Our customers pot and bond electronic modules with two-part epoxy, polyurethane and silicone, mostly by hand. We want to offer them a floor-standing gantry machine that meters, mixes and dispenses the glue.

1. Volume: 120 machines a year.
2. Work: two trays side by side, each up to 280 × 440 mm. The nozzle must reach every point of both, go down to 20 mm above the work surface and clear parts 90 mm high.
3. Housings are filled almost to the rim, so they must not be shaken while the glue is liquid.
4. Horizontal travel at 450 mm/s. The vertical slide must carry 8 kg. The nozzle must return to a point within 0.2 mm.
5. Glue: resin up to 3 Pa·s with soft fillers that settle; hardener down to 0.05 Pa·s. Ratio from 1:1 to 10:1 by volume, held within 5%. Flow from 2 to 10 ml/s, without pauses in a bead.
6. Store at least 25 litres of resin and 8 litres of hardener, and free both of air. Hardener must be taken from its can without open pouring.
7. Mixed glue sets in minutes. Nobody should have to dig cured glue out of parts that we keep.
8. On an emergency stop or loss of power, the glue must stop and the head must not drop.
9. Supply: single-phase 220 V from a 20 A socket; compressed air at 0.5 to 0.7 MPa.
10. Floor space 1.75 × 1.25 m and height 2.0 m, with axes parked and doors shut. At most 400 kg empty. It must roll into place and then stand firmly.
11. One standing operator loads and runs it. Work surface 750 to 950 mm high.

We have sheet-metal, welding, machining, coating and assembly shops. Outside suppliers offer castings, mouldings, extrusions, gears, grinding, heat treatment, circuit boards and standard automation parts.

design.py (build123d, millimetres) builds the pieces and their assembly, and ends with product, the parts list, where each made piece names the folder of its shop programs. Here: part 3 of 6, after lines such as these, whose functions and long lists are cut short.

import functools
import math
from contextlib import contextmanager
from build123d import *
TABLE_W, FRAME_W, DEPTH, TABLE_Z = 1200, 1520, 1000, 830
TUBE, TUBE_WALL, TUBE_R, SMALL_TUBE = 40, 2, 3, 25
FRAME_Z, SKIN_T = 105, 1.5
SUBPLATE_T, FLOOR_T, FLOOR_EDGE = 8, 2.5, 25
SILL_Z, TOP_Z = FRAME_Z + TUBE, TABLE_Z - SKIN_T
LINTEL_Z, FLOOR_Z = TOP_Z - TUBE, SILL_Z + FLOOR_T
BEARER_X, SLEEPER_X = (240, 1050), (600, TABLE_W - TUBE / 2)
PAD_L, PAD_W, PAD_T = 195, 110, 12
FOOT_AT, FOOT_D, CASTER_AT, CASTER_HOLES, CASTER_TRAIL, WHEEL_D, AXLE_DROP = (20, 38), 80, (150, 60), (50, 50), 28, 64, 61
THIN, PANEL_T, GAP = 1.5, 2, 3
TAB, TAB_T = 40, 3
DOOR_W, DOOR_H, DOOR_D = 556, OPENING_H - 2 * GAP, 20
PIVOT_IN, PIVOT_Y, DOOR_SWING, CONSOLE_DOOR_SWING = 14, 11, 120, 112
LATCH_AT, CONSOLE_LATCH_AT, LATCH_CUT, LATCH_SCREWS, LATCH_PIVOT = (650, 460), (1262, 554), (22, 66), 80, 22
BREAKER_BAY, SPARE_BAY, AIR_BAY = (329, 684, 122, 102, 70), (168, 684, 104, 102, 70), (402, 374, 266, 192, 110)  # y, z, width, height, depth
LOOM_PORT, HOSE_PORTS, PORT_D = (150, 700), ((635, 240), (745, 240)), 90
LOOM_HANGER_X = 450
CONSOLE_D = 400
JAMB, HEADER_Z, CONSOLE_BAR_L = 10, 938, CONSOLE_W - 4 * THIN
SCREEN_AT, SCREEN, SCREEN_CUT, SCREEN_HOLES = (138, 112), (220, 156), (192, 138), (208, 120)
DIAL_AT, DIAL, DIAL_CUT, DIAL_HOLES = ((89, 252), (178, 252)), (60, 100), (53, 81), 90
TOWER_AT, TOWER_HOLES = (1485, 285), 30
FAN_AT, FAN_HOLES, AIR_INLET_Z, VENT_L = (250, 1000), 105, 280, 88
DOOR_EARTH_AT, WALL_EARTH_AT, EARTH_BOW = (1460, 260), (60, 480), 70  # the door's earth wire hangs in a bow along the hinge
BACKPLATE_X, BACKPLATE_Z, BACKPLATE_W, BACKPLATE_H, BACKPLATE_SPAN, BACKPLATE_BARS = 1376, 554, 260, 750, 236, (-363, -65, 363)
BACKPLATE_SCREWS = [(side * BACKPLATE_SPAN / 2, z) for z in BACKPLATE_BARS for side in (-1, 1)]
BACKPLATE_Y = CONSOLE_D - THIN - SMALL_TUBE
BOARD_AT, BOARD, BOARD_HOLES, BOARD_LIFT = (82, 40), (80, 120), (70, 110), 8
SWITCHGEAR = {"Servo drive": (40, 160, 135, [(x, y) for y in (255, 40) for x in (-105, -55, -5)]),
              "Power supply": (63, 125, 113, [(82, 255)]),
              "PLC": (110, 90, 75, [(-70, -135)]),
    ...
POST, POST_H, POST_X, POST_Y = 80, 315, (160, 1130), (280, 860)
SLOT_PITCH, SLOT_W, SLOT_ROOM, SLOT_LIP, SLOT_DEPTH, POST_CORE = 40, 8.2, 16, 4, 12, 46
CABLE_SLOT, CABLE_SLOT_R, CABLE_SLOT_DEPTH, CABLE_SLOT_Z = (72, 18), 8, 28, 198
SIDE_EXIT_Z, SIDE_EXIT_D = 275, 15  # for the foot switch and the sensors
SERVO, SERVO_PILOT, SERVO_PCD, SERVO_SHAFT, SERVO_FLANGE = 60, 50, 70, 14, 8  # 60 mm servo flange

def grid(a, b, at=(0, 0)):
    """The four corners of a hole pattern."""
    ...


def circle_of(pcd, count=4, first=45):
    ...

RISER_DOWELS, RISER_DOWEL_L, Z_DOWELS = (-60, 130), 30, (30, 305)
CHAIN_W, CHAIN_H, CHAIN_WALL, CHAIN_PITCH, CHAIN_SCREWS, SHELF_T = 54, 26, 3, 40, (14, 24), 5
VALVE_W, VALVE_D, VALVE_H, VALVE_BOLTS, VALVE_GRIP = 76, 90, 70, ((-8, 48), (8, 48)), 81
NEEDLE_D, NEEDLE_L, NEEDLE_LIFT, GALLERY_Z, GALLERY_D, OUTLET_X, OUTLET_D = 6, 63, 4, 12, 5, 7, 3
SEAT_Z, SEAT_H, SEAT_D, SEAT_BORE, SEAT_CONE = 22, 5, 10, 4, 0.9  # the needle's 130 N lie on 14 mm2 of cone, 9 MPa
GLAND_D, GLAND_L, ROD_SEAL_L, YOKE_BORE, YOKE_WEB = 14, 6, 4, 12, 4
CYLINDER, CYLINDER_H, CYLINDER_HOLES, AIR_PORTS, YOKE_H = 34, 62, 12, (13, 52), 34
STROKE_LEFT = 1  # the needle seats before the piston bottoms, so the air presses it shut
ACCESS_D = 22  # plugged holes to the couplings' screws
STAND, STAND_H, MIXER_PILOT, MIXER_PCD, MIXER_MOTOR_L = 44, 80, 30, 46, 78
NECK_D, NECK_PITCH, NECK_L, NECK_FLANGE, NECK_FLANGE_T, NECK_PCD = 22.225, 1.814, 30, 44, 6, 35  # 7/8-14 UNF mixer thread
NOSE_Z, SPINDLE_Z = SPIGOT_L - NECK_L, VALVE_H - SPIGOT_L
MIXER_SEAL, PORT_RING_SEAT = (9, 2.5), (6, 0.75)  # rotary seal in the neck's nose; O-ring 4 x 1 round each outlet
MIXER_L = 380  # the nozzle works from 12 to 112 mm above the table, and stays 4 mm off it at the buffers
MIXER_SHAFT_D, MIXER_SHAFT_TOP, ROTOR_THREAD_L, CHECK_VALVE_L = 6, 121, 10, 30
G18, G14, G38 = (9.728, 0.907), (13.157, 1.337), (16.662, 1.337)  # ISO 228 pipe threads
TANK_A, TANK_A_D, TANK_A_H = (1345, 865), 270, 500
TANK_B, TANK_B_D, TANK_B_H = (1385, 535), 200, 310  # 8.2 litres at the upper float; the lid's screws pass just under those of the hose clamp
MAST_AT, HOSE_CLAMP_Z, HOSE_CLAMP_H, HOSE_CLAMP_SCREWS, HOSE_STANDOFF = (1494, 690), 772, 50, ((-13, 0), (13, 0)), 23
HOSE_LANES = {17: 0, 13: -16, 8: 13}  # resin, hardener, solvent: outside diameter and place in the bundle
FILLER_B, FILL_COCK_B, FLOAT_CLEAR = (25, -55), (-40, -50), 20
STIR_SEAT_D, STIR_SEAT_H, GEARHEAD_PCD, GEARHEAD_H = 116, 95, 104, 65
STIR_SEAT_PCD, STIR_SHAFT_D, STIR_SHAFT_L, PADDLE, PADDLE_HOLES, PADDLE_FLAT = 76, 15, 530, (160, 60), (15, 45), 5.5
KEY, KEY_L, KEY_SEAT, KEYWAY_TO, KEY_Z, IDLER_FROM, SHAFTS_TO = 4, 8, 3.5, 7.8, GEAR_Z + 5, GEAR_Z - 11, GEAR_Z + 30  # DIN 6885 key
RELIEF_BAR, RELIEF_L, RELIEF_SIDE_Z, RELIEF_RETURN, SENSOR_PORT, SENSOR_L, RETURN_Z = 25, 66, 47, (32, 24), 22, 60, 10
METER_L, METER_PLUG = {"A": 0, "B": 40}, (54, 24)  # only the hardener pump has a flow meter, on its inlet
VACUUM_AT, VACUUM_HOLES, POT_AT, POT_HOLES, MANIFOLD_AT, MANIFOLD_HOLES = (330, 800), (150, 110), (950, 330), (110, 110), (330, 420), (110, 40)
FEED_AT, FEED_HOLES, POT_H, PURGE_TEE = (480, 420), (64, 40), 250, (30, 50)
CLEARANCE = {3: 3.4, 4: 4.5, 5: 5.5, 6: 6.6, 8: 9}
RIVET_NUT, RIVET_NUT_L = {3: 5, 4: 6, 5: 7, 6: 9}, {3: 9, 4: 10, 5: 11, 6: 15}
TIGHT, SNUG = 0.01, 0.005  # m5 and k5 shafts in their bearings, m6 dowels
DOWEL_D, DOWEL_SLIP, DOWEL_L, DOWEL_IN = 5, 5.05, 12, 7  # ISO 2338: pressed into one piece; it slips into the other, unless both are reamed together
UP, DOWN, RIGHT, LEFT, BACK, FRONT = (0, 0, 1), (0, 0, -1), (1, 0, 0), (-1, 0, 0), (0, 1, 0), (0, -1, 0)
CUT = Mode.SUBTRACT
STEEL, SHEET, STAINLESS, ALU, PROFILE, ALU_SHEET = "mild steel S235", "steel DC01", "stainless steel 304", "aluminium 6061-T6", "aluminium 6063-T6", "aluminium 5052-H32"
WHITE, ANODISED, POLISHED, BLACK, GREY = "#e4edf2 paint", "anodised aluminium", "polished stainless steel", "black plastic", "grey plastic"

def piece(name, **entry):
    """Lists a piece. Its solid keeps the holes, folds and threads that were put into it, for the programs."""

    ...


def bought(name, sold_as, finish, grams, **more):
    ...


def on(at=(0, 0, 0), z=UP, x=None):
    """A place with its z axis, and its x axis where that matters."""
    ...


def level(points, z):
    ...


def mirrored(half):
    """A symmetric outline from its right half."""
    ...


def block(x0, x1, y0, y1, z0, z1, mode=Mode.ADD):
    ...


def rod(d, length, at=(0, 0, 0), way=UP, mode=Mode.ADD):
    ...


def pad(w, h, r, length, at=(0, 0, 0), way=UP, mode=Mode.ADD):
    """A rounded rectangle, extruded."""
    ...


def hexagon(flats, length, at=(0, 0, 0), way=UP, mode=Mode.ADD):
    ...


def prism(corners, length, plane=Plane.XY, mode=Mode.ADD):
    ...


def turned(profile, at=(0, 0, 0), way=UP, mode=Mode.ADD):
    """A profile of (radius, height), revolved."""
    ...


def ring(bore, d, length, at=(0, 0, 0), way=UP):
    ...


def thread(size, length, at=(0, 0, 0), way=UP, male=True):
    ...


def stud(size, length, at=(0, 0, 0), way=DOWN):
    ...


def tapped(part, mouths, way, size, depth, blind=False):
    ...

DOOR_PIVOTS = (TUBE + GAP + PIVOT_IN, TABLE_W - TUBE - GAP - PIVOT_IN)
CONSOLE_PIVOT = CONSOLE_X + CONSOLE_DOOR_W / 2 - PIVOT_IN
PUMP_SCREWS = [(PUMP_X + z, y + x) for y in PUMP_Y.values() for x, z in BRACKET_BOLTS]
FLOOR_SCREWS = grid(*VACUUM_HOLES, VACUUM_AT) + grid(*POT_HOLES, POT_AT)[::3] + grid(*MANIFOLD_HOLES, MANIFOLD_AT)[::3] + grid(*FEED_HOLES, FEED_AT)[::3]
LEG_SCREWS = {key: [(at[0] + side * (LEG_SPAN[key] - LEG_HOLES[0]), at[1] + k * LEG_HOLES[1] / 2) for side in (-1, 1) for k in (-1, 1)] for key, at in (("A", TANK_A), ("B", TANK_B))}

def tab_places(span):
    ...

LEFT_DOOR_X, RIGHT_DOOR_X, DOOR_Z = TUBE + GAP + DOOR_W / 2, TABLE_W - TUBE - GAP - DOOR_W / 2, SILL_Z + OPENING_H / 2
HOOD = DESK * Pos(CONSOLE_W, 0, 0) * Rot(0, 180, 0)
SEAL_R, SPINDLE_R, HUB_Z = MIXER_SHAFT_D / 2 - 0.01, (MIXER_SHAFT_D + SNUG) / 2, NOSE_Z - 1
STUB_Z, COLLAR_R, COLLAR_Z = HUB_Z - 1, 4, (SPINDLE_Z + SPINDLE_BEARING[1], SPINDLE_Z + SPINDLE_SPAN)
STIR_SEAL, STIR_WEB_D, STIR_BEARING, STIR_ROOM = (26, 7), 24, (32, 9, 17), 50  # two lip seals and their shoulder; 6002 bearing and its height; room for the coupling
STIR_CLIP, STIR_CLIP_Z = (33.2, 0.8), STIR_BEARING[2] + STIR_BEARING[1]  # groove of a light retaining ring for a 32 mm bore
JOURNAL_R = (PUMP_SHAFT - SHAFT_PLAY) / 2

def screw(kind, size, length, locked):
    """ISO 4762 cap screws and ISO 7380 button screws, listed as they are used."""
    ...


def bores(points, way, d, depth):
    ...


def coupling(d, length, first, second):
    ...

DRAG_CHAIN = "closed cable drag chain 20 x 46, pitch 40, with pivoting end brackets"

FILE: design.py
def chain_link(lids, screws_at=None):
    """From its pins at x = 0 to the eyes that take the next link's pins; the chain bends toward +z."""
    r, half, leaf = CHAIN_H / 2, CHAIN_W / 2, 2
    for side in (-1, 1):
        inside, out = side * (half - 2 * leaf), (0, side, 0)
        rod(CHAIN_H, leaf - 0.2, (0, inside, 0), out)
        rod(7.8, 2 * leaf - 0.6, (0, inside, 0), out)
        block(0, r + 1, inside, side * (half - leaf - 0.2), -r, r)
        block(r + 0.5, CHAIN_PITCH - r - 0.5, inside, side * half, -r, r)
        block(r + 1, CHAIN_PITCH, side * (half - leaf), side * half, -r, r)
        rod(CHAIN_H, leaf, (CHAIN_PITCH, side * (half - leaf), 0), out)
        rod(8, leaf, (CHAIN_PITCH, side * (half - leaf), 0), out, CUT)
    for side in lids:
        room = 6 if side > 0 else 1
        block(room, CHAIN_PITCH - room, 2 * leaf + 0.2 - half, half - 2 * leaf - 0.2, side * r, side * (r - CHAIN_WALL))
        block(room, CHAIN_PITCH - r - 0.5, 2 * leaf - half, half - 2 * leaf, side * r, side * (r - CHAIN_WALL))
    if screws_at:
        bores([(screws_at, side * CHAIN_SCREWS[1] / 2, -r) for side in (-1, 1)], UP, CLEARANCE[3], CHAIN_H)


@bought("Drag chain link", DRAG_CHAIN, BLACK, 20, material="PA6")
def make_drag_chain_link():
    with BuildPart() as p:
        chain_link((-1, 1))
    return p.part


@bought("Drag chain fixed end", DRAG_CHAIN, BLACK, 15, material="PA6")
def make_drag_chain_fixed_end():
    with BuildPart() as p:
        chain_link((-1,), CHAIN_SCREWS[0])
    return p.part


@bought("Drag chain moving end", DRAG_CHAIN, BLACK, 14, material="PA6")
def make_drag_chain_moving_end():
    with BuildPart() as p:
        chain_link((1,), CHAIN_PITCH - CHAIN_SCREWS[0])
    return p.part


@bought("Chain cable clamp", "strain relief cable clamp, clips into the drag chain's end bracket", BLACK, 3, material="PA6")
def make_chain_cable_clamp():
    with BuildPart() as p:
        block(0, 6, 4 - CHAIN_W / 2, CHAIN_W / 2 - 4, 3, 9)
    return p.part


# ---- Head parts ----

AIR_CYLINDER = "compact double-acting air cylinder, bore 20, stroke 5 with adjusting knob"
MIXER_MOTOR = "brushless motor 40 mm flange 100 W 0.32 N m 3000 rpm with Hall encoder"
MIXER, FLUSH_VALVE = f"disposable dynamic mixer tube 13 x {MIXER_L} with screw-on rotor M5", "mini ball valve G1/8 with elbow and 8 mm tube socket"
ROD_END = SEAT_Z + SEAT_H - SEAT_CONE - 1 + NEEDLE_L - VALVE_H - YOKE_H


@bought("Valve cylinder", AIR_CYLINDER, ANODISED, 150)
def make_valve_cylinder():
    with BuildPart() as p:
        pad(CYLINDER - 0.5, CYLINDER, 3, CYLINDER_H)
        rod(8.06, CYLINDER_H, mode=CUT)
        ring(8.06, YOKE_BORE - 0.03, 2, way=DOWN)
        rod(20, 10 + NEEDLE_LIFT + STROKE_LEFT, (0, 0, 25 - STROKE_LEFT), mode=CUT)
        bores(level(grid(2 * CYLINDER_HOLES, 2 * CYLINDER_HOLES)[1:3], 0), UP, CLEARANCE[4], CYLINDER_H)
        tapped(p, [(0, -CYLINDER / 2, z) for z in AIR_PORTS], BACK, 5, 5.5)
    return p.part


@bought("Valve piston", AIR_CYLINDER, "stainless steel", 90)
def make_valve_piston():
    top = CYLINDER_H + STROKE_LEFT + 0.5
    with BuildPart() as p:
        turned([(0, ROD_END), (4, ROD_END), (4, 25), (9.97, 25), (9.97, 35), (4, 35), (4, top), (8, top), (8, top + 20), (10.5, top + 20), (10.5, top + 30), (9, top + 30), (9, top + 32), (10.5, top + 32), (10.5, top + 57), (9.5, top + 58), (0, top + 58)])
        tapped(p, [(0, 0, ROD_END)], UP, 4, 9)
    return p.part


@bought("Air elbow", "push-in elbow M5 for 4 mm tube", BLACK, 4)
def make_air_elbow():
    with BuildPart() as p:
        hexagon(8, 4)
        rod(10, 13, (0, 0, 4))
        rod(9.5, 14, (0, 0, 11), LEFT)
        stud(5, 4)
        rod(4.2, 10, (-14, 0, 11), RIGHT, CUT)
    return p.part


@bought("Needle seal", "spring-loaded PTFE rod lip seal 6 x 14 x 4", "white plastic", 1, material="PTFE")
def make_needle_seal():
    with BuildPart() as p:
        lip_seal(NEEDLE_D, GLAND_D + 0.09, ROD_SEAL_L - 0.3)
    return p.part


@piece("Gallery plug", bought="ISO4026 M6x6")
def make_gallery_plug():  # set with thread sealant, like every pipe thread
    with BuildPart() as p:
        rod(6, 6, way=DOWN)
        hexagon(3, 2.3, way=DOWN, mode=CUT)
    return p.part


def elbow(size, flats, reach, rise, ferrule, bore):
    """Screwed in along -z; the hose leaves along +y."""
    stud(size, 7.5)
    hexagon(flats, 5)
    rod(flats - 3, reach + 8)
    rod(flats - 5, rise, (0, 0, reach), BACK)
    hexagon(flats, 0.2 * rise, (0, 0.33 * rise, reach), BACK)
    rod(ferrule, 0.4 * rise, (0, 0.6 * rise, reach), BACK)
    rod(bore, reach + 10, (0, 0, -7.5), mode=CUT)
    rod(bore - 1, rise, (0, 0, reach), BACK, CUT)


INLET_A, INLET_B, FLUSH, TANK_ELBOW, TANK_COCK = (14, 82), (48, 92), (42, 33, 70), (18, 45), (55, 45)


@bought("Resin inlet", "hose elbow G1/4 with check valve and crimp ferrule DN10", "brass", 120, material="brass")
def make_resin_inlet():
    with BuildPart() as p:
        elbow(G14, 21, *INLET_A, 22, 7)
    return p.part


@bought("Hardener inlet", "long hose elbow G1/4 with check valve and crimp ferrule DN6", "brass", 130, material="brass")
def make_hardener_inlet():
    with BuildPart() as p:
        hexagon(24, 26, (0, 0, INLET_B[0] - 14))
        elbow(G14, 19, *INLET_B, 15, 7)
    return p.part


@bought("Flush check valve", "in-line check valve G1/8, male and female, 40 bar", "brass", 30, material="brass")
def make_flush_check_valve():  # keeps hardener out of the solvent tube, so the lever stays open in work
    with BuildPart() as p:
        stud(G18, 7.5)
        hexagon(14, CHECK_VALVE_L)
        rod(5, CHECK_VALVE_L + 7.5, (0, 0, -7.5), mode=CUT)
        tapped(p, [(0, 0, CHECK_VALVE_L)], DOWN, G18, 9)
    return p.part


@bought("Flush valve", FLUSH_VALVE, "brass", 110, material="brass")
def make_flush_valve():
    with BuildPart() as p:
        pad(20, 26, 3, 20, (0, FLUSH[1], FLUSH[0] - 10))
        elbow(G18, 15, FLUSH[0], FLUSH[2], 13, 5)
        rod(6.1, 6, (-10, FLUSH[1], FLUSH[0]), RIGHT, CUT)
        rod(8.1, 2.1, (-6.05, FLUSH[1], FLUSH[0]), RIGHT, CUT)
    return p.part


@bought("Flush lever", FLUSH_VALVE, "#22238f plastic", 15)
def make_flush_lever():
    with BuildPart() as p:
        rod(6, 12, (-16, FLUSH[1], FLUSH[0]), RIGHT)
        rod(8, 2, (-6, FLUSH[1], FLUSH[0]), RIGHT)
        pad(14, 44, 5, 2, (-16, FLUSH[1], FLUSH[0] + 14), LEFT)
        pad(20, 78, 7, 5, (-14.5, FLUSH[1], FLUSH[0] + 65), LEFT)
    return p.part


@bought("Mixer motor", MIXER_MOTOR, BLACK, 420)
def make_mixer_motor():
    with BuildPart() as p:
        pad(40, 40, 3, MIXER_MOTOR_L)
        for x, y in grid(40, 40):
            pad(16, 16, 4, MIXER_MOTOR_L, (x, y, 5), mode=CUT)
        rod(MIXER_PILOT - 0.02, 2.5, way=DOWN)
        block(-27, -19, -8, 8, 52, 70)
        bores(level(circle_of(MIXER_PCD, 2), 0), UP, CLEARANCE[4], 5)
        rod(8.1, 22.5, (0, 0, -2.5), mode=CUT)
    return p.part


@bought("Mixer motor rotor", MIXER_MOTOR, "steel", 18)
def make_mixer_motor_rotor():
    with BuildPart() as p:
        rod(8, 45, (0, 0, -25))
    return p.part


@bought("Hole plug", "ribbed push-in plug for a 22 mm hole", GREY, 1, material="LDPE")
def make_hole_plug():  # its ribs are drawn as one tight band
    r = ACCESS_D / 2 + 0.045
    with BuildPart() as p:
        turned([(0, 0), (r, 0), (r, 6), (r - 0.7, 7), (r - 1.5, 7), (r - 1.5, 1.5), (0, 1.5)], way=DOWN)
    return p.part

@bought("Mixer coupling", "clamp jaw coupling D20 L25, bores 6 and 8", "aluminium", 18)
def make_mixer_coupling():
    with BuildPart() as p:
        coupling(20, 25, MIXER_SHAFT_D, 8)
    return p.part


@piece("Mixer O-ring", bought="ORING 4x1", material="rubber EPDM")
def make_mixer_o_ring():
    with BuildPart() as p:
        Torus(2.5, 0.5)
    return p.part


@bought("Mixer seal", "spring-loaded PTFE rotary lip seal 6 x 9 x 2.5, 30 bar", "white plastic", 0.3, material="PTFE")
def make_mixer_seal():
    with BuildPart() as p:
        lip_seal(2 * SEAL_R, MIXER_SEAL[0] + 0.09, MIXER_SEAL[1], 0.5)
    return p.part


@bought("Mixer tube", MIXER, "white plastic", 14, material="PP")
def make_mixer_tube():  # with its rotor and nut it is fitted for each shift
    with BuildPart() as p:
        turned([(8.6, 0), (9.9, 0), (9.9, 18), (6.5, 18), (6.5, MIXER_L - 25), (1.8, MIXER_L), (1, MIXER_L), (5.5, MIXER_L - 25), (5.5, 17), (8.6, 14)])
    return p.part


@bought("Mixer rotor", MIXER, "white plastic", 5, material="PP")
def make_mixer_rotor():
    hub, stub = NOSE_Z - HUB_Z, NOSE_Z - STUB_Z
    with BuildPart() as p:
        turned([(SEAL_R, hub), (4.2, hub), (4.2, 14), (1.5, 17), (1.5, MIXER_L - 27), (0, MIXER_L - 27), (0, stub), (2.5, stub)])
        for stage, z in enumerate(range(24, MIXER_L - 30, 12)):
            with Locations(Pos(0, 0, z) * Rot(0, 0, 45 * stage) * Rot(25 * (-1) ** stage, 0, 0)):
                Box(9.4, 1, 8)
        tapped(p, [(0, 0, stub)], UP, 5, ROTOR_THREAD_L + 1.5)
    return p.part


@bought("Mixer nut", "mixer retaining nut 7/8-14 with metal jacket for a 13 mm tube", "aluminium", 72, material="aluminium")
def make_mixer_nut():  # the jacket keeps the tube straight and guards it
    with BuildPart() as p:
        turned([(NECK_D / 2, -12), (14.5, -12), (14.5, 16), (10, 21), (8, 21), (8, MIXER_L - 25), (6.6, MIXER_L - 25), (6.6, 18), (10.1, 18), (10.1, 4), (NECK_D / 2, 4)])
        thread((NECK_D, NECK_PITCH), 16, (0, 0, -12), male=False)
    return p.part


@bought("Head air valve", "5/2 spring-return solenoid valve 24 V 3 W on its foot, with push-in ports", BLACK, 130)
def make_head_air_valve():
    with BuildPart() as p:
        pad(44, 26, 3, 3)
        pad(24, 26, 2, 52)
        pad(22, 22, 3, 33, (0, 0, 52))
        bores([(-18, 0, 0), (18, 0, 0)], UP, CLEARANCE[3], 3)
    return p.part


# ---- Tank and pump parts ----

STIRRER, REDUCER = "AC gear motor 90 mm 220 V 90 W with tacho encoder, 25:1, 12 N m at 55 rpm", "planetary reducer gearbox 60 mm 10:1, 15 N m, with clamp hub"
REDUCER_L = 75


@bought("Stirrer motor", STIRRER, "#1d2230 paint", 4300)
def make_stirrer_motor():
    with BuildPart() as p:
        pad(90, 90, 8, GEARHEAD_H)
        turned([(0, 0), (45, 0), (45, 100), (46, 100), (46, 148), (41, 153), (0, 153)], (0, 0, GEARHEAD_H))
        block(-12, 12, -54, -42, GEARHEAD_H + 10, GEARHEAD_H + 40)
        bores(level(circle_of(GEARHEAD_PCD), 0), UP, CLEARANCE[6], GEARHEAD_H)
        rod(STIR_ROOM - 0.05, 3, way=DOWN)
        rod(STIR_SHAFT_D + 0.1, 33, (0, 0, -3), mode=CUT)
    return p.part


@bought("Stirrer motor output", STIRRER, "steel", 90)
def make_stirrer_motor_output():
    with BuildPart() as p:
        rod(STIR_SHAFT_D, 65, (0, 0, -35))
    return p.part


@bought("Stirrer coupling", "rigid clamp coupling D40 L50, bores 15", "aluminium", 140)
def make_stirrer_coupling():
    with BuildPart() as p:
        coupling(40, 50, STIR_SHAFT_D, STIR_SHAFT_D)
    return p.part


def lip_seal(bore, d, width, lip=1.5):
    """It holds pressure from its open side, +z."""
    heel, short = lip + 0.5, width - 2 * lip / 3
    turned([(bore / 2, 0), (d / 2, 0), (d / 2, width), (d / 2 - lip, width), (d / 2 - lip, heel), (bore / 2 + lip, heel), (bore / 2 + lip, short), (bore / 2, short)])


@bought("Stirrer seal", "pressure shaft lip seal 15 x 26 x 7 FKM, 5 bar", "black rubber", 5, material="rubber FKM")
def make_stirrer_seal():
    with BuildPart() as p:
        lip_seal(STIR_SHAFT_D, STIR_SEAL[0] + 0.2, STIR_SEAL[1])
    return p.part


@bought("Stirrer circlip", "light single-turn internal retaining ring 32 x 0.65", "blackened steel", 1, flexible=True)
def make_stirrer_circlip():
    with BuildPart() as p:
        ring(STIR_CLIP[0] - 4.4, STIR_CLIP[0], 0.65)
        block(0, STIR_CLIP[0], -3, 3, 0, 1, CUT)
    return p.part


@bought("Pump seal", "pressure shaft lip seal 12 x 22 x 5 EPDM, 5 bar", "black rubber", 3, material="rubber EPDM")
def make_pump_seal():
    with BuildPart() as p:
        lip_seal(2 * JOURNAL_R, 22.2, 5)
    return p.part


@bought("Reducer", REDUCER, "aluminium", 800)
def make_reducer():
    with BuildPart() as p:
        pad(SERVO, SERVO, 4, SERVO_FLANGE, way=DOWN)
        rod(SERVO - 2, REDUCER_L, way=DOWN)
        prism(circle_of(84, 4, 0), 16, Plane.XY.offset(-REDUCER_L))
        rod(SERVO_PILOT - 0.02, 3)
        rod(SERVO_PILOT, 4, (0, 0, -REDUCER_L), mode=CUT)
        rod(22.1, REDUCER_L - 9, (0, 0, 4 - REDUCER_L), mode=CUT)
        rod(SERVO_SHAFT + 0.1, 8, (0, 0, -5), mode=CUT)
        bores(level(circle_of(SERVO_PCD), 0), DOWN, CLEARANCE[5], SERVO_FLANGE)
        tapped(p, level(circle_of(SERVO_PCD, 4, 0), -REDUCER_L), UP, 5, 11)
    return p.part


@bought("Reducer input", REDUCER, "steel", 80)
def make_reducer_input():
    with BuildPart() as p:
        rod(22, 35, (0, 0, 5 - REDUCER_L))
        rod(SERVO_SHAFT, 26, (0, 0, 5 - REDUCER_L), mode=CUT)
    return p.part


@bought("Reducer output", REDUCER, "steel", 130)
def make_reducer_output():
    with BuildPart() as p:
        rod(22, 29.5, (0, 0, -5), DOWN)
        rod(SERVO_SHAFT, 35, (0, 0, -5))
    return p.part


@bought("Key", "parallel key DIN 6885 A 4x4x8", "steel", 1)
def make_key():
    with BuildPart() as p:
        with BuildSketch(Plane((KEY_SEAT, 0, KEY_Z), x_dir=UP, z_dir=RIGHT)):
            SlotOverall(KEY_L, KEY)
        extrude(amount=KEY)
    return p.part


def dowel(length):
    r = (DOWEL_D + TIGHT) / 2
    turned([(0, 0), (r - 0.5, 0), (r, 0.5), (r, length - 0.5), (r - 0.5, length), (0, length)])


@piece("Dowel", bought=f"ISO2338 {DOWEL_D}x{DOWEL_L}")
def make_dowel():
    with BuildPart() as p:
        dowel(DOWEL_L)
    return p.part


@piece("Riser dowel", bought=f"ISO2338 {DOWEL_D}x{RISER_DOWEL_L}")
def make_riser_dowel():
    with BuildPart() as p:
        dowel(RISER_DOWEL_L)
    return p.part


@piece("Pump dowel", bought="ISO2338 5x50")
def make_pump_dowel():
    with BuildPart() as p:
        dowel(50)
    return p.part


@bought("Relief valve", f"in-line pressure relief valve G1/4, stainless, set to {RELIEF_BAR} bar, with gauge port and return spigot", "stainless steel", 260, material=STAINLESS)
def make_relief_valve():
    with BuildPart() as p:
        stud(G14, 7.5)
        rod(17, RELIEF_L)
        pad(22, 22, 2, RELIEF_L - RELIEF_SIDE_Z + 11, (0, 0, RELIEF_L), DOWN)
        rod(20, SENSOR_PORT + 52, (-SENSOR_PORT, 0, RELIEF_SIDE_Z), RIGHT)
        hexagon(13, 12, (52, 0, RELIEF_SIDE_Z), RIGHT)
        rod(13, RELIEF_RETURN[1], (RELIEF_RETURN[0], 0, RELIEF_SIDE_Z), BACK)
        rod(8, RELIEF_L + 7.5, (0, 0, -7.5), mode=CUT)
        rod(4, SENSOR_PORT, (0, 0, RELIEF_SIDE_Z), LEFT, CUT)
        tapped(p, [(0, 0, RELIEF_L)], DOWN, G14, 10)
        tapped(p, [(-SENSOR_PORT, 0, RELIEF_SIDE_Z)], RIGHT, G14, 10)
    return p.part


@bought("Pressure sensor", "pressure sensor G1/4, 0 to 40 bar, flush diaphragm, 24 V, two switching outputs, with M12 plug", "stainless steel", 80)
def make_pressure_sensor():
    with BuildPart() as p:
        stud(G14, 7.5)
        hexagon(19, 8)
        rod(18, SENSOR_L - 14)
        rod(12, SENSOR_L)
    return p.part


@bought("Flow meter", "in-line gear flow meter G1/4, male and female, stainless, 0.005 to 1 l/min, 0.02 ml a pulse, 24 V, with M12 plug", "stainless steel", 450, material=STAINLESS)
def make_flow_meter():  # its gears lie above the bore, clear of the relief valve
    length, (top, plug_z) = METER_L["B"], METER_PLUG
    with BuildPart() as p:
        stud(G14, 7.5)
        hexagon(19, 8)
        pad(40, 52, 4, length - 8, (0, 14, 8))
        rod(12, top - 40, (0, 40, plug_z), BACK)
        rod(8, length + 7.5, (0, 0, -7.5), mode=CUT)
        tapped(p, [(0, 0, length)], DOWN, G14, 10)
    return p.part


@bought("Hose union", "straight hose union G1/4, stainless", "stainless steel", 35, material=STAINLESS)
def make_hose_union():
    with BuildPart() as p:
        stud(G14, 7.5)
        hexagon(19, 8)
        rod(18, 34)
        rod(8, 42, (0, 0, -8), mode=CUT)
    return p.part


@bought("Hose clamp", "split hose clamp block for 17, 13 and 8 mm", BLACK, 42, material="PP")
def make_hose_clamp():  # its halves are drawn as one
    with BuildPart() as p:
        pad(TUBE, 30, 3, HOSE_CLAMP_H)
        for d, lane in HOSE_LANES.items():
            rod(d, 30, (0, -15, HOSE_STANDOFF - lane), BACK, CUT)
        bores(level(HOSE_CLAMP_SCREWS, 0), UP, CLEARANCE[5], HOSE_CLAMP_H)
    return p.part


@bought("Tank elbow", "hose elbow G3/8, stainless", POLISHED, 80, material=STAINLESS)
def make_tank_elbow():
    with BuildPart() as p:
        elbow(G38, 22, *TANK_ELBOW, 19, 10)
    return p.part


@bought("Tank cock", "full-bore ball valve G3/8 with wing handle and hose elbow, stainless", "stainless steel", 210, material=STAINLESS)
def make_tank_cock():
    with BuildPart() as p:
        pad(26, 26, 5, 28, (0, 0, 8))
        rod(10, 22, (0, 0, 22), FRONT)
        pad(44, 12, 4, 8, (0, -20, 22), FRONT)
        elbow(G38, 22, *TANK_COCK, 19, 10)
    return p.part


@bought("Safety valve", "air safety valve G1/4, set to 1.3 bar, vacuum tight, stainless", "stainless steel", 45, material=STAINLESS)
def make_safety_valve():
    with BuildPart() as p:
        stud(G14, 7.5)
        hexagon(17, 8)
        turned([(0, 8), (7.5, 8), (7.5, 34), (3, 34), (3, 38), (6, 38), (6, 42), (0, 42)])
    return p.part


@bought("Filler plug", "filler plug G3/8, stainless", "stainless steel", 30, material=STAINLESS)
def make_filler_plug():
    with BuildPart() as p:
        stud(G38, 7.5)
        hexagon(22, 9)
    return p.part


FUNNEL, SWIVEL_L = "filling funnel 75 with ball valve and swivel elbow G3/8, stainless", 14


@bought("Funnel swivel", FUNNEL, POLISHED, 40, material=STAINLESS)
def make_funnel_swivel():  # it is screwed in while the funnel stays upright
    with BuildPart() as p:
        stud(G38, 10)
        hexagon(22, SWIVEL_L)
        rod(10, SWIVEL_L + 10, (0, 0, -10), mode=CUT)
        turned([(0, 4), (8.5, 4), (8.5, 8), (7, 8), (7, SWIVEL_L), (0, SWIVEL_L)], mode=CUT)
    return p.part


@bought("Filling funnel", FUNNEL, POLISHED, 710, material=STAINLESS)
def make_filling_funnel():
    reach = 34
    with BuildPart() as p:
        turned([(0, 4), (8.5, 4), (8.5, 8), (7, 8), (7, SWIVEL_L), (10, SWIVEL_L), (10, reach + 12), (0, reach + 12)])
        turned([(0, -14), (12, -14), (12, 40), (17, 40), (17, 50), (14, 50), (14, 140), (18, 140), (18, 148), (14, 148), (14, 166), (38, 190), (38, 226), (0, 226)], (0, 0, reach), BACK)
        with Locations((0, 99, reach)):
            Sphere(30, rotation=(90, 0, 0))
        turned([(0, 0), (20, 0), (20, 31), (9, 31), (9, 40), (0, 40)], (0, 99, reach), LEFT)
        turned([(0, -6), (6, -6), (6, 162), (36.5, 191), (36.5, 226), (0, 226)], (0, 0, reach), BACK, CUT)
        rod(10, reach + 10, (0, 0, -10), mode=CUT)
    return p.part


GAUGE, FILTER_H = "vacuum and pressure gauge 45 mm G1/4", 375


@bought("Tank gauge", GAUGE, "#14162b paint", 85)
def make_tank_gauge():
    with BuildPart() as p:
        stud(G14, 7.5)
        hexagon(17, 8)
        rod(12, 30)
        rod(45, 30, (-15, 0, 48), RIGHT)
        rod(36, 2, (15, 0, 48), LEFT, CUT)
    return p.part


@bought("Tank gauge dial", GAUGE, "white plastic", 5)
def make_tank_gauge_dial():
    with BuildPart() as p:
        rod(36, 1, (13, 0, 48), RIGHT)
    return p.part


@bought("Vacuum trap", "vacuum trap 56 x 200 with selector cock G1/4 for vacuum, vent and feed air, 3 bar", "white plastic", 450)
def make_vacuum_trap():
    with BuildPart() as p:
        stud(G14, 7.5)
        hexagon(17, 8)
        turned([(0, 0), (7, 0), (7, 122), (20, 128), (28, 145), (28, 326), (31, 326), (31, 346), (8, 346), (8, FILTER_H + 7), (0, FILTER_H + 7)])
        pad(20, 42, 4, 30, (0, -11, 82))
        rod(14, 32, (0, 0, FILTER_H), FRONT)
        for at in level(circle_of(62, 6, 0), 322):  # the lid's screw bosses
            rod(9, 26, at)
    return p.part


@bought("Sight glass", "sight glass 40 mm G1/4, stainless", POLISHED, 160)
def make_sight_glass():
    with BuildPart() as p:
        stud(G14, 7.5)
        hexagon(17, 14)
        turned([(0, -10), (22, -10), (22, 10), (15, 10), (15, 5), (0, 5)], (0, 0, 31), RIGHT)
    return p.part


def float_switch(tank_h):
    """The lower float switches 50 mm above the tank's bottom."""
    stud(G14, 12)
    hexagon(19, 6)
    rod(8, tank_h - FLOAT_CLEAR)
    for z in (35, tank_h - FLOAT_CLEAR - 35):
        turned([(0, 0), (10, 0), (14, 4), (14, 24), (10, 28), (0, 28)], (0, 0, z))


@bought("Float switch", f"two-point float level switch G1/4, {TANK_B_H - FLOAT_CLEAR} long, stainless, 24 V", "stainless steel", 110)
def make_float_switch():
    with BuildPart() as p:
        float_switch(TANK_B_H)
    return p.part


@bought("Long float switch", f"two-point float level switch G1/4, {TANK_A_H - FLOAT_CLEAR} long, stainless, 24 V", "stainless steel", 150)
def make_long_float_switch():
    with BuildPart() as p:
        float_switch(TANK_A_H)
    return p.part


@bought("Vacuum pump", "oil-free twin-head vacuum pump 220 V 180 W on rubber mounts", "grey paint", 4800)
def make_vacuum_pump():
    with BuildPart() as p:
        pad(VACUUM_HOLES[0] + 20, VACUUM_HOLES[1] + 20, 6, 4)
        pad(100, 60, 5, 30)
        rod(96, 190, (-95, 0, 70), RIGHT)
        for x in (-60, 60):
            pad(66, 66, 8, 70, (x, 0, 85))
            rod(14, 18, (x, 0, 155))
        bores(level(grid(*VACUUM_HOLES), 0), UP, CLEARANCE[5], 4)
    return p.part


@bought("Solvent pot", "pressure pot 2 litres, stainless, 7 bar, with safety valve and foot", "stainless steel", 2400)
def make_solvent_pot():
    with BuildPart() as p:
        pad(POT_HOLES[0] + 20, POT_HOLES[1] + 20, 8, 4)
        turned([(0, 4), (58, 4), (58, 205), (68, 205), (68, 222), (0, 228)])
        for x in (-30, 30):
            rod(14, POT_H - 222, (x, 0, 222))
        tapped(p, [(30, 0, POT_H)], DOWN, G18, 9)
        bores(level(grid(*POT_HOLES)[::3], 0), UP, CLEARANCE[5], 4)
    return p.part


@bought("Purge tee", "tee G1/8 with a check valve in each inlet, for solvent and air", "stainless steel", 70, material=STAINLESS)
def make_purge_tee():
    with BuildPart() as p:
        stud(G18, 7.5)
        hexagon(14, PURGE_TEE[1])
        rod(12, PURGE_TEE[0], (0, 0, PURGE_TEE[0]), BACK)
    return p.part


@bought("Feed regulator", "air regulator on its foot, locked at 1 bar, with two check-valve outlets", BLACK, 240)
def make_feed_regulator():
    with BuildPart() as p:
        pad(FEED_HOLES[0] + 14, FEED_HOLES[1] + 14, 3, 4)
        pad(40, 40, 4, 40)
        turned([(0, 40), (17, 40), (15, 78), (0, 78)])
        bores(level(grid(*FEED_HOLES)[::3], 0), UP, CLEARANCE[5], 4)
    return p.part


@bought("Air manifold", "air manifold with an open feed block for the head and two 3/2 solenoid valves 24 V 4.8 W", "aluminium", 620)
def make_air_manifold():
    with BuildPart() as p:
        pad(MANIFOLD_HOLES[0] + 14, MANIFOLD_HOLES[1] + 20, 3, 4)
        block(-44, 44, -30, 30, 4, 26)
        for x in (-28, 0, 28):
            pad(20, 95, 2, 30, (x, 15, 26))
        bores(level(grid(*MANIFOLD_HOLES)[::3], 0), UP, CLEARANCE[5], 4)
    return p.part


# ---- Cabinet fittings ----

FOOT, CASTER, LATCH = "levelling foot M16 with 80 mm anti-vibration pad", "swivel castor 64 mm with nylon wheel, 150 kg", "flush push-button cabinet latch 28 x 92"


@bought("Levelling foot", FOOT, "chrome", 420)
def make_levelling_foot():
    with BuildPart() as p:
        turned([(0, 12), (FOOT_D / 2, 12), (FOOT_D / 2, 22), (FOOT_D / 2 - 3, 26), (15, 44), (0, 44)])
        hexagon(24, 10, (0, 0, 44))
        stud(16, 60, (0, 0, 54), UP)
    return p.part


@bought("Foot pad", FOOT, "#d9661f rubber", 70, material="rubber")
def make_foot_pad():
    with BuildPart() as p:
        turned([(0, 0), (FOOT_D / 2 - 3, 0), (FOOT_D / 2 - 1, 2), (FOOT_D / 2 - 1, 12), (0, 12)])
    return p.part


@piece("Foot nut", bought="ISO4035 M16")
def make_foot_nut():
    with BuildPart() as p:
        hexagon(24, 8)
        rod(16, 8, mode=CUT)
    return p.part


@piece("Washer M6", bought="ISO7089 M6")
def make_washer_m6():
    with BuildPart() as p:
        ring(6.4, 12, 1.6)
    return p.part


def rivet_nut(size):
    d, length = RIVET_NUT[size], RIVET_NUT_L[size]

    @bought(f"Rivet nut M{size}", f"rivet nut M{size} x {length}, knurled, flush head", "zinc steel", round(0.005 * (d ** 2 - size ** 2) * length, 1))
    def make_rivet_nut():  # without the bulge that setting raises behind the sheet
        with BuildPart() as p:
            rod(d, length, way=DOWN)
            rod(size + 0.4, 4, way=DOWN, mode=CUT)
            tapped(p, [(0, 0, -4)], DOWN, size, length - 4)
        return p.part


for nut_size in RIVET_NUT:
    rivet_nut(nut_size)


@bought("Table grommet", "edge grommet for a 46 mm hole in 9.5 mm plate", "black rubber", 4, material="rubber")
def make_table_grommet():
    r, top = POST_CORE / 2 + 0.3, SUBPLATE_T + SKIN_T - 0.5
    with BuildPart() as p:
        turned([(r - 2, -2), (r + 3, -2), (r + 3, 0), (r, 0), (r, top), (r - 2, top)])
    return p.part


@bought("Slot grommet", "oblong rubber grommet for a 72 x 18 slot", "black rubber", 4, material="rubber")
def make_slot_grommet():
    with BuildPart() as p:
        for grown, mode in ((0.2, Mode.ADD), (-1, CUT)):
            pad(CABLE_SLOT[0] + 2 * grown, CABLE_SLOT[1] + 2 * grown, CABLE_SLOT_R + grown, 16, way=DOWN, mode=mode)
    return p.part


@bought("Post grommet", "rubber sleeve grommet for a 15 mm hole", "black rubber", 1, material="rubber")
def make_post_grommet():
    with BuildPart() as p:
        ring(SIDE_EXIT_D - 2, SIDE_EXIT_D + 0.4, 18)
    return p.part


@bought("Castor plate", CASTER, "zinc steel", 100)
def make_castor_plate():
    with BuildPart() as p:
        pad(66, 66, 6, 3, way=DOWN)
        turned([(0, 0), (6, 0), (6, 20), (9, 20), (9, 22), (0, 22)], way=DOWN)
        bores(level(grid(*CASTER_HOLES), 0), DOWN, 7, 3)
    return p.part


@bought("Castor fork", CASTER, "zinc steel", 160)
def make_castor_fork():
    with BuildPart() as p:
        ring(12.2, 54, 17, (0, 0, -3), DOWN)
        for y in (-16, 13):
            prism([(-20, -19), (20, -19), (CASTER_TRAIL + 9, 6 - AXLE_DROP), (CASTER_TRAIL + 6, -8 - AXLE_DROP), (CASTER_TRAIL - 8, -8 - AXLE_DROP)], 3, Plane.XZ.offset(y))
        rod(8, 38, (CASTER_TRAIL, -19, -AXLE_DROP), BACK)
    return p.part


@bought("Castor wheel", CASTER, "#cfcfa6 plastic", 70, material="PA6")
def make_castor_wheel():
    r = WHEEL_D / 2
    with BuildPart() as p:
        turned([(b, a) for a, b in mirrored([(12.5, 4.1), (12.5, 10), (8, 12), (8, r - 10), (12, r - 8), (12, r - 3), (9, r)])], (CASTER_TRAIL, 0, -AXLE_DROP), BACK)
    return p.part


@bought("Pivot screw", "shoulder screw 6 x 5, M5, with thread lock", "blackened steel", 5)
def make_pivot_screw():
    with BuildPart() as p:
        turned([(0, 0), (3, 0), (3, 5), (5, 5), (5, 9.5), (0, 9.5)])
        stud(5, 9.5)
        hexagon(3, 2.5, (0, 0, 9.5), DOWN, CUT)
    return p.part


@bought("Pivot washer", "nylon spacer 6.2 x 12 x 3", "white plastic", 1, material="PA6")
def make_pivot_washer():
    with BuildPart() as p:
        ring(6.2, 12, GAP)
    return p.part


@bought("Latch housing", LATCH, "chrome", 90)
def make_latch_housing():
    with BuildPart() as p:
        pad(28, 92, 2, 5)
        pad(LATCH_CUT[0] - 0.6, LATCH_CUT[1] - 0.6, 2, 23.8, way=DOWN)
        rod(10.1, 30, (0, LATCH_PIVOT, 5), DOWN, CUT)
        tapped(p, [(0, side * LATCH_SCREWS / 2, 0) for side in (-1, 1)], UP, 3, 4.4)
    return p.part


def latch_handle(raised):
    rod(10, 33, (0, LATCH_PIVOT, -24))
    block(-3, 3, LATCH_PIVOT - 3, LATCH_PIVOT + 3, -26, -24)
    block(-9, 9, LATCH_PIVOT - 7, LATCH_PIVOT + 12, 5.1, 9)
    with Locations(Pos(0, LATCH_PIVOT - 5, 7.3) * Rot(-raised, 0, 0)):
        Box(18, 30, 3, align=(Align.CENTER, Align.MAX, Align.CENTER))
    rod(4, 10, (0, LATCH_PIVOT, -26), mode=CUT)
    thread(4, 10, (0, LATCH_PIVOT, -26), male=False)


@bought("Latch handle", LATCH, "chrome", 35)
def make_latch_handle():
    with BuildPart() as p:
        latch_handle(0)
    return p.part


@bought("Raised latch handle", LATCH, "chrome", 35)
def make_raised_latch_handle():
    with BuildPart() as p:
        latch_handle(65)
    return p.part


@bought("Latch button", LATCH, "#a81c22 plastic", 2)
def make_latch_button():
    with BuildPart() as p:
        pad(18, 17, 2, 2, (0, -24, 5))
    return p.part


@bought("Latch cam", "latch tongue 42 mm with square hole", "zinc steel", 14)
def make_latch_cam():
    with BuildPart() as p:
        pad(51, 16, 5, 2.5, (-16.5, LATCH_PIVOT, -24), DOWN)
        block(-3.05, 3.05, LATCH_PIVOT - 3.05, LATCH_PIVOT + 3.05, -27, -23, CUT)
    return p.part


@bought("Door magnet", "magnetic door catch 16 x 19, M4, 40 N", "zinc steel", 20)
def make_door_magnet():
    with BuildPart() as p:
        rod(16, DOOR_D + 0.5 - THIN)
        tapped(p, [(0, 0, 0)], UP, 4, 8)
    return p.part


def grommet(hole):
    r = hole / 2
    turned([(r - 1.5, -1.5), (r + 1.5, -1.5), (r + 1.5, 0), (r, 0), (r, THIN), (r + 3, THIN), (r + 3, THIN + 2), (r - 1.5, THIN + 2)])


@bought("Grommet", "rubber grommet for a 16 mm hole", "black rubber", 1, material="rubber")
def make_grommet():
    with BuildPart() as p:
        grommet(16)
    return p.part


@bought("Large grommet", "rubber grommet for a 90 mm hole", "black rubber", 9, material="rubber")
def make_large_grommet():
    with BuildPart() as p:
        grommet(PORT_D)
    return p.part


@piece("Cord gland", bought="GLAND M16")
def make_cord_gland():
    with BuildPart() as p:
        turned([(0, -8), (8, -8), (8, 0), (7.6, 0), (7.6, 5.5), (10.6, 5.5), (10.6, 19), (7.6, 25), (0, 25)])
        hexagon(19, 3.5)
        rod(9.2, 33, (0, 0, -8), mode=CUT)
    return p.part


@bought("Gland nut", "gland lock nut M16x1.5", BLACK, 2)
def make_gland_nut():
    with BuildPart() as p:
        hexagon(22, 5)
        tapped(p, [(0, 0, 0)], UP, (16, 1.5), 5)
    return p.part


MAINS_PLUG_AT = (45, 450, AIR_BAY[1] - AIR_BAY[3] / 2 + 12)


@bought("Mains plug", "mains plug 250 V 20 A with earth, moulded on its cord", BLACK, 40)
def make_mains_plug():
    with BuildPart() as p:
        rod(13, 20, way=BACK)
        pad(36, 24, 8, 26, (0, 20, 0), BACK)
        for x, z in ((-8, -4), (8, -4), (0, 6)):
            block(x - 0.8, x + 0.8, 46, 64, z - 3, z + 3)
    return p.part


BREAKER, REGULATOR = "residual current circuit breaker 2-pole 230 V C20 A 30 mA, main switch, with terminal covers", "air filter regulator G1/4 with gauge, 0.05 to 0.85 MPa"


@bought("Main breaker", BREAKER, "white plastic", 330)
def make_main_breaker():
    with BuildPart() as p:
        block(-10, 10, -42, 42, 0, 3)
        block(-36, 36, -33, 33, 0, 36)
        block(-36, 36, -22, 22, 36, 50)
        bores([(0, y, 0) for y in (-38, 38)], UP, CLEARANCE[3], 3)
    return p.part


@bought("Breaker toggle", BREAKER, "#3c78d8 plastic", 5)
def make_breaker_toggle():
    with BuildPart() as p:
        for x in (-28, -10):
            block(x - 3, x + 3, -12, 0, 50, 57)
        block(-34, -4, -16, -9, 55, 62)
    return p.part


@bought("Air regulator", REGULATOR, BLACK, 380)
def make_air_regulator():
    with BuildPart() as p:
        block(-34, 34, 30, 48, 0, 3)
        block(-20, 20, 30, 33, 0, 50)
        turned([(0, -92), (6, -92), (6, -82), (17, -74), (19, -20), (15, -20), (15, 34), (17, 34), (16, 66), (0, 66)], (0, 0, 38), BACK)
        pad(44, 42, 4, 44, (0, 0, 16))
        rod(16, 76, (-38, 0, 38), RIGHT)
        turned([(0, 60), (7, 60), (7, 66), (23, 66), (23, 90), (19, 90), (19, 88), (0, 88)])
        bores([(x, 40, 0) for x in (-28, 28)], UP, CLEARANCE[3], 3)
    return p.part


@bought("Regulator dial", REGULATOR, "white plastic", 5)
def make_regulator_dial():
    with BuildPart() as p:
        rod(38, 1, (0, 0, 88))
    return p.part


# ---- Console and switchgear ----

TOUCH, BUTTON, STOP = "touch screen HMI 7 inch 24 V 8 W", "push button switch 22 mm, 24 V", "emergency stop button 22 mm, two NC contacts"
TOWER = "signal tower light 50 mm, three tiers, 24 V 5 W, folding foot"


@bought("Touch screen", TOUCH, "#1b1f27 plastic", 900)
def make_touch_screen():
    with BuildPart() as p:
        pad(*SCREEN, 5, 6)
        pad(SCREEN[0] - 22, SCREEN[1] - 26, 1, 0.6, (0, 0, 6), DOWN, CUT)
        pad(SCREEN_CUT[0] - 2, SCREEN_CUT[1] - 2, 3, 32, way=DOWN)
        tapped(p, level(grid(*SCREEN_HOLES), 0), UP, 3, 5)
    return p.part


for load, motor_kind in (("Stirrer", "AC"), ("Mixer", "brushless")):

    @bought(f"{load} controller", f"{motor_kind} motor speed controller 220 V 120 W, panel 60 x 100", BLACK, 280)
    def make_speed_controller():
        with BuildPart() as p:
            pad(*DIAL, 2, 4)
            pad(DIAL_CUT[0] - 1, DIAL_CUT[1] - 1, 2, 85, way=DOWN)
            turned([(0, 4), (15, 4), (15, 6), (11, 7), (10, 19), (0, 19)], (0, 14, 0))
            block(4, 22, -36, -24, 4, 9)
            rod(5, 6, (-14, -30, 0))
            bores([(0, side * DIAL_HOLES / 2, 0) for side in (-1, 1)], UP, CLEARANCE[3], 4)
        return p.part


def button_body():
    turned([(0, -42), (9, -42), (9, -16), (11, -16), (11, 0), (15, 0), (15, 7), (13.5, 10), (0, 10)])
    thread((22, 1), 16, way=DOWN)


@bought("Push button", BUTTON, "chrome", 35)
def make_push_button():
    with BuildPart() as p:
        button_body()
    return p.part


@bought("Emergency stop", STOP, "chrome", 45)
def make_emergency_stop():
    with BuildPart() as p:
        button_body()
    return p.part


for job, colour in (("Start", "#0d7a55"), ("Flush", "#e8e8e8"), ("Reset", "#d4a514")):

    @bought(f"{job} cap", BUTTON, f"{colour} plastic", 2)
    def make_button_cap():
        with BuildPart() as p:
            turned([(0, 10), (11, 10), (11, 12), (10, 13), (0, 13)])
        return p.part


@bought("Stop mushroom", STOP, "#d8262c plastic", 10)
def make_stop_mushroom():
    with BuildPart() as p:
        turned([(0, 10), (11, 10), (11, 17), (20, 18), (20, 30), (0, 30)])
        fillet(p.edges().filter_by(GeomType.CIRCLE).sort_by(Axis.Z)[-1], 6)
    return p.part


@bought("Button nut", "ring nut M22x1", BLACK, 3)
def make_button_nut():
    with BuildPart() as p:
        hexagon(26, 5)
        tapped(p, [(0, 0, 0)], UP, (22, 1), 5)
    return p.part


TIERS = (("Green", "#12c46a", 148), ("Amber", "#f59a0b", 196), ("Red", "#b8141c", 244))


@bought("Tower light", TOWER, "white plastic", 320)
def make_tower_light():
    with BuildPart() as p:
        pad(42, 42, 6, 12)
        rod(18, 110)
        rod(46, 28, (0, -14, 44), BACK)
        rod(16, 36, (0, -18, 44), BACK)
        turned([(0, 100), (12, 100), (12, 108), (26, 108), (26, 304), (23, 308), (0, 308)])
        for _, _, z in TIERS:
            turned([(22, z), (27, z), (27, z + 41), (22, z + 41)], mode=CUT)
        tapped(p, level(grid(TOWER_HOLES, TOWER_HOLES), 0), UP, 3, 9)
    return p.part


for tier, colour, _ in TIERS:

    @bought(f"{tier} lens", TOWER, f"{colour} plastic", 20)
    def make_lens():
        with BuildPart() as p:
            ring(44, 52, 41)
        return p.part


def switchgear(name, sold_as, finish, grams):
    """A case on two screw lugs, with a row of plugs at the top and the bottom of its face."""
    w, h, depth, _ = SWITCHGEAR[name]

    @bought(name, sold_as, finish, grams)
    def make_switchgear():
        with BuildPart() as p:
            pad(w, h, 2, depth - 8)
            pad(16, h + 24, 3, 2)
            for side in (-1, 1):
                block(4 - w / 2, w / 2 - 4, side * (h / 2 - 4), side * h / 8, depth - 8, depth)
            bores([(0, side * (h / 2 + 6), 0) for side in (-1, 1)], UP, CLEARANCE[4], 2)
        return p.part


switchgear("Servo drive", "AC servo drive 220 V 400 W, 2.8 A rated, 9 A peak, with safe torque off", "#2b2d31 plastic", 800)
switchgear("Power supply", "switching power supply 220 V to 24 V 10 A 240 W", "aluminium", 1000)
switchgear("PLC", "PLC 24 V, 24 inputs, 16 outputs", GREY, 450)
switchgear("Motion controller", "six-axis motion controller 24 V with fieldbus and 16 inputs", BLACK, 420)
switchgear("Safety relay", "two-channel safety relay 24 V with manual reset, instant and 0.1 s delayed contacts", "yellow plastic", 200)
switchgear("Contactor", "contactor 25 A, 24 V coil, with mirror contact", GREY, 360)
switchgear("Vacuum relay", "relay 250 V 10 A, 24 V coil with diode, on its socket", GREY, 80)
switchgear("Terminal strip", "terminal strip 32 A with earth terminals and fuses", GREY, 260)


@bought("Earth stud", "weld stud ISO 13918 PT M4 x 10", "copper", 1, material=STEEL)
def make_earth_stud():
    with BuildPart() as p:
        rod(5.5, 0.8)
        stud(4, 9.2, (0, 0, 0.8), UP)
    return p.part


@piece("Earth nut", bought="ISO4032 M4")
def make_earth_nut():
    with BuildPart() as p:
        hexagon(7, 3.2)
        rod(4, 3.2, mode=CUT)
    return p.part


@bought("Earth lock washer", "serrated lock washer DIN 6798 A 4.3", "zinc steel", 0.14)
def make_earth_lock_washer():
    with BuildPart() as p:
        ring(4.3, 8, 0.5)
    return p.part


@bought("Earth lug", "earth ring terminal lug M4, angled, for 2.5 mm2", "zinc steel", 2, material="copper")
def make_earth_lug():
    with BuildPart() as p:
        pad(17, 8, 3.5, 1, (4.5, 0, 0))
        rod(5, 10, (10, 0, 0))
        rod(4.3, 1, mode=CUT)
    return p.part


@bought("Board spacer", "hexagon spacer M3 x 8, male and female", "brass", 2)
def make_board_spacer():
    with BuildPart() as p:
        hexagon(5.5, BOARD_LIFT)
        stud(3, 8)
        tapped(p, [(0, 0, BOARD_LIFT)], DOWN, 3, 6)
    return p.part


@bought("Fan", "fan 120 x 25, 24 V 4 W, with finger guard", BLACK, 170)
def make_fan():
    with BuildPart() as p:
        pad(120, 120, 6, 25)
        rod(114, 25, mode=CUT)
        rod(44, 25)
        with Locations((0, 0, 13)):
            with PolarLocations(39, 7):
                Box(38, 26, 1.5, rotation=(35, 0, 0))
        tapped(p, level(grid(FAN_HOLES, FAN_HOLES), 0), UP, 4, 12)
    return p.part


# The foot switch stands on its heel, tied to the front left post.
PEDAL, PEDAL_AT, PEDAL_Y, TIE_Z = "foot switch 24 V with cast case", Pos(POST_X[0] + POST / 2, POST_Y[0], TABLE_Z), (-28, 38), 167


@bought("Foot switch", PEDAL, "#e07818 paint", 520)
def make_foot_switch():
    with BuildPart() as p:
        prism([(2, 0), (52, 0), (52, 20), (68, 30), (62, 72), (42, 135), (24, 150), (2, 150)], PEDAL_Y[1] - PEDAL_Y[0], Plane.XZ.offset(-PEDAL_Y[1]))
        fillet(p.edges().filter_by(Axis.Y), 9)
        fillet(p.faces().sort_by(Axis.Y)[0].edges(), 7)
    return p.part


@bought("Foot switch treadle", PEDAL, "grey paint", 130)
def make_foot_switch_treadle():
    with BuildPart() as p:
        prism([(66, 34), (74, 36), (42, TIE_Z - 6), (42, TIE_Z + 8), (20, 246), (13, 246), (28, 140)], PEDAL_Y[1] - PEDAL_Y[0] - 10, Plane.XZ.offset(-PEDAL_Y[1]))
        add(make_foot_switch(), mode=CUT)
    return p.part


@bought("Cable tie", "nylon cable tie 4 x 450", "white plastic", 2, material="PA6", flexible=True)
def make_cable_tie():
    half = POST / 2
    with BuildPart() as p:
        with BuildSketch(Plane.XY.offset(TIE_Z)):
            inside = Polygon((-POST, -half), (0, -half), (42, PEDAL_Y[0] + 10), (42, PEDAL_Y[1]), (0, half), (-POST, half), align=None)
            offset(amount=1.2)
            add(inside, mode=CUT)
        extrude(amount=4)
    return p.part


# ================= Places, in the order of assembly =================

places, bodies, joins, order = {}, {"frame": []}, [], []
joints, couples, drives, loops, earth_lugs = [], [], [], [], {}
bench = {"frame": Location(), "steps": order, "body": "frame"}


@contextmanager
def within(frame=Location(), body=None, group=None, way=UP, travel=300):
    """What follows is placed from this frame, on this body; a group is built aside and then put on."""
    before = dict(bench)
    bench.update(frame=before["frame"] * frame, body=body or before["body"], steps=[] if group else before["steps"])
    yield
    if group:
        before["steps"].append({"group": group, "steps": bench["steps"]})
        bench["steps"] = before["steps"]
        step(["@" + group], way, travel)
    bench.update(before)


def spot(at=(0, 0, 0), frame=None):
    return [round(v, 3) for v in ((frame or bench["frame"]) * Pos(*at)).position]


def heading(way, frame=None):
    frame = frame or bench["frame"]
    return [round(v, 6) for v in (frame * Pos(*way)).position - frame.position]


def copy(name, place=Location(), body=None):
    places.setdefault(name, []).append(bench["frame"] * place)
    label = f"{name}-{len(places[name])}"
    bodies.setdefault(body or bench["body"], []).append(label)
    return label


def step(copies, way=UP, travel=60):
    """travel: how far along way, or the straight moves from the place outward in the machine's axes."""
    bench["steps"].append({"put": list(copies), **({"path": travel} if isinstance(travel, list) else {"from": heading(way), "travel": travel})})
    return copies


def put(name, place=Location(), way=UP, travel=60, body=None, **joined):
    """One copy in a step of its own; joined: weld=[...], press=[...] and so on."""
    label = copy(name, place, body)
    step([label], way, travel)
    joins.extend([label, other, how] for how, others in joined.items() for other in others)
    return label


def screws(size, length, heads, way=UP, kind="Cap", body=None, travel=None):
    """Every cap screw, and every screw on what moves, is set with medium thread lock."""
    locked = kind == "Cap" or (body or bench["body"]) != "frame"
    return step([copy(screw(kind, size, length, locked), on(at, way), body) for at in heads], way, travel or length + 2)


def rivet_nuts(size, mouths, host, way=UP, travel=60):
    joins.extend([nut, host, "crimp"] for nut in step([copy(f"Rivet nut M{size}", on(at, way)) for at in mouths], way, travel))


def dowels(mouths, host, way=UP, body=None):
    pins = step([copy("Dowel", on(at, way) * Pos(0, 0, -DOWEL_IN), body) for at in mouths], way)
    joins.extend([pin, host, "press"] for pin in pins)


def earth_point(place, host, travel=60):
    with within(place):
        put("Earth stud", travel=travel, weld=[host])
        for name, z in (("Earth lug", 0.8), ("Earth lock washer", 1.8), ("Earth nut", 2.3)):
            put(name, Pos(0, 0, z), travel=travel)
        earth_lugs[host] = spot((10, 0, 10.8))


def hinge(name, at=(0, 0, 0), axis=UP, on_body=None, **more):
    joints.append({"name": name, "type": "hinge", "on": on_body or bench["body"], "moves": name, "at": spot(at), "axis": heading(axis), **more})


def fit_bearing(size, place, way, turning, travel=60):
    return step([copy(f"Bearing {size} inner ring", place, turning), copy(f"Bearing {size} outer ring", place)], way, travel)


LEFT_FACE, REAR_FACE, BACKPLATE = on(z=RIGHT, x=BACK), on((0, DEPTH, 0), FRONT), on((BACKPLATE_X, BACKPLATE_Y, BACKPLATE_Z), FRONT)
PARTITION_X, HOSE_CLAMP_AT = TABLE_W - 16, on((MAST_AT[0], MAST_AT[1] - TUBE / 2, HOSE_CLAMP_Z), FRONT)

def weld_cabinet():
    # All welds, the earth studs too, come before the powder coat, and all rivet nuts after it; the order lists them piece by piece
    def rails(names, width, z, posts=((), (), (), ())):
        front = put(names[0], Pos(0, TUBE / 2, z), weld=posts[0])
        left = put(names[2], Pos(TUBE / 2, DEPTH, z) * Rot(0, 0, -90), weld=[front, *posts[1]])
        right = put(names[2], Pos(width - TUBE / 2, 0, z) * Rot(0, 0, 90), weld=[front, *posts[2]])
        return front, put(names[1], Pos(width, DEPTH - TUBE / 2, z) * Rot(0, 0, 180), weld=[left, right, *posts[3]]), left, right

    low = FRAME_Z + TUBE / 2
    front, rear, left, right = rails(("Front sill", "Rear sill", "End sill"), FRAME_W, low)
    sleepers = [put("Cross tube", Pos(x, TUBE, low) * Rot(0, 0, 90), weld=[front, rear]) for x in SLEEPER_X]
    for place, sills in ((Pos(0, 0, FRAME_Z - PAD_T), [front, left]), (Pos(FRAME_W, 0, FRAME_Z) * Rot(0, 180, 0), [front, right]),
                         (Pos(0, DEPTH, FRAME_Z) * Rot(180, 0, 0), [rear, left]), (Pos(FRAME_W, DEPTH, FRAME_Z - PAD_T) * Rot(0, 0, 180), [rear, right])):
        put("Corner pad", place, DOWN, 20, weld=sills)
    floor = put("Floor sheet", Pos(0, 0, SILL_Z), weld=[front, rear, left, *sleepers])
    deck = put("Tank deck", Pos(0, 0, SILL_Z), weld=[right, sleepers[1]])
    uprights = [put("Upright", on((x, y, SILL_Z), FRONT, UP), weld=[front if y < TUBE else rear]) for x, y in grid(TABLE_W - TUBE, DEPTH - TUBE, (TABLE_W / 2, DEPTH / 2))]
    mast = put("Hose mast", on((*MAST_AT, FLOOR_Z), FRONT, UP), weld=[deck])
    put("Partition", Pos(PARTITION_X, 0, 0) * LEFT_FACE, travel=700, weld=[sleepers[1], *uprights[2:]])
    lintels = rails(("Front lintel", "Rear lintel", "End lintel"), TABLE_W, LINTEL_Z + TUBE / 2, (uprights[::2], uprights[:2], uprights[2:], uprights[1::2]))
    put("Mullion", on((TABLE_W / 2, DOOR_D + 0.5 + TAB_T, DOOR_Z), FRONT), FRONT, weld=[front, lintels[0]])
    bearers = [put("Cross tube", Pos(x, TUBE, TOP_Z - SUBPLATE_T - TUBE / 2) * Rot(0, 0, 90), weld=lintels[:2]) for x in BEARER_X]
    put("Subplate", Pos(0, 0, TOP_Z - SUBPLATE_T), weld=[*bearers, *lintels])  # the lintels are clamped round it before they are welded
    put("Loom hanger", Pos(LOOM_HANGER_X, 0, 0) * LEFT_FACE, travel=[[0, 0, -100], [0, -300, 0]], weld=["Subplate-1"])
    for face, span, way, pair in ((LEFT_FACE, DEPTH, LEFT, uprights[:2]), (REAR_FACE, TABLE_W, BACK, uprights[1::2])):
        for k, at in enumerate(tab_places(span)):
            tab = put("Corner tab", face * Pos(*at, THIN), way, weld=[pair[k // 2]])
            with within(face):
                rivet_nuts(5, [(*at, THIN)], tab, DOWN)
    put("Console floor", Pos(TABLE_W, 0, SILL_Z - TUBE_R - THIN), weld=[front, right, sleepers[1]])
    bar_x, bar_y = TABLE_W + 2 * THIN, THIN + SMALL_TUBE / 2
    sill = put("Console bar", Pos(bar_x, bar_y, SILL_Z + SMALL_TUBE / 2), weld=[front])
    walls = [put("Console left wall", Pos(TABLE_W, 0, 0) * LEFT_FACE, FRONT, 420, weld=[front, sill, uprights[2]]), put("Console right wall", on((FRAME_W, 0, 0), LEFT, FRONT), RIGHT, weld=[sill, right])]
    put("Corner tab", on((TABLE_W + THIN + TAB / 2, DOOR_D + 0.5, CONSOLE_LATCH_AT[1] + LATCH_PIVOT), BACK), RIGHT, weld=walls[:1])
    back = put("Console back", on((TABLE_W, CONSOLE_D, 0), FRONT), travel=1100, weld=walls)
    bars = [put("Backplate bar", Pos(bar_x, BACKPLATE_Y + SMALL_TUBE / 2, BACKPLATE_Z + z), travel=1100, weld=[back]) for z in BACKPLATE_BARS]
    with within(group="hood"):
        hood = put("Console hood", HOOD)
        header = put("Console bar", Pos(bar_x, bar_y, HEADER_Z + SMALL_TUBE / 2), DOWN, weld=[hood])
    joins.extend([hood, other, "weld"] for other in (*walls, back))
    for tube, pivots, z, way in ((front, DOOR_PIVOTS, SILL_Z, UP), (lintels[0], DOOR_PIVOTS, LINTEL_Z, DOWN), (sill, [CONSOLE_PIVOT], SILL_Z + SMALL_TUBE, UP), (header, [CONSOLE_PIVOT], HEADER_Z, DOWN)):
        rivet_nuts(5, [(x, PIVOT_Y, z) for x in pivots], tube, way)
    with within(BACKPLATE):
        for k, bar in enumerate(bars):
            rivet_nuts(5, level(BACKPLATE_SCREWS[2 * k:2 * k + 2], 0), bar)
    rivet_nuts(6, level(PUMP_SCREWS, FLOOR_Z), floor)
    rivet_nuts(5, level(FLOOR_SCREWS, FLOOR_Z), floor)
    rivet_nuts(6, level(LEG_SCREWS["A"] + LEG_SCREWS["B"], FLOOR_Z), deck)
    with within(HOSE_CLAMP_AT):
        rivet_nuts(5, level(HOSE_CLAMP_SCREWS, 0), mast)
    earth_point(on((TABLE_W + 24, CONSOLE_D - THIN, 240), FRONT, UP), back, 420)
    earth_point(on((FRAME_W - THIN, *WALL_EARTH_AT), LEFT, DOWN), walls[1], [[-100, 0, 0], [0, -200, 0]])
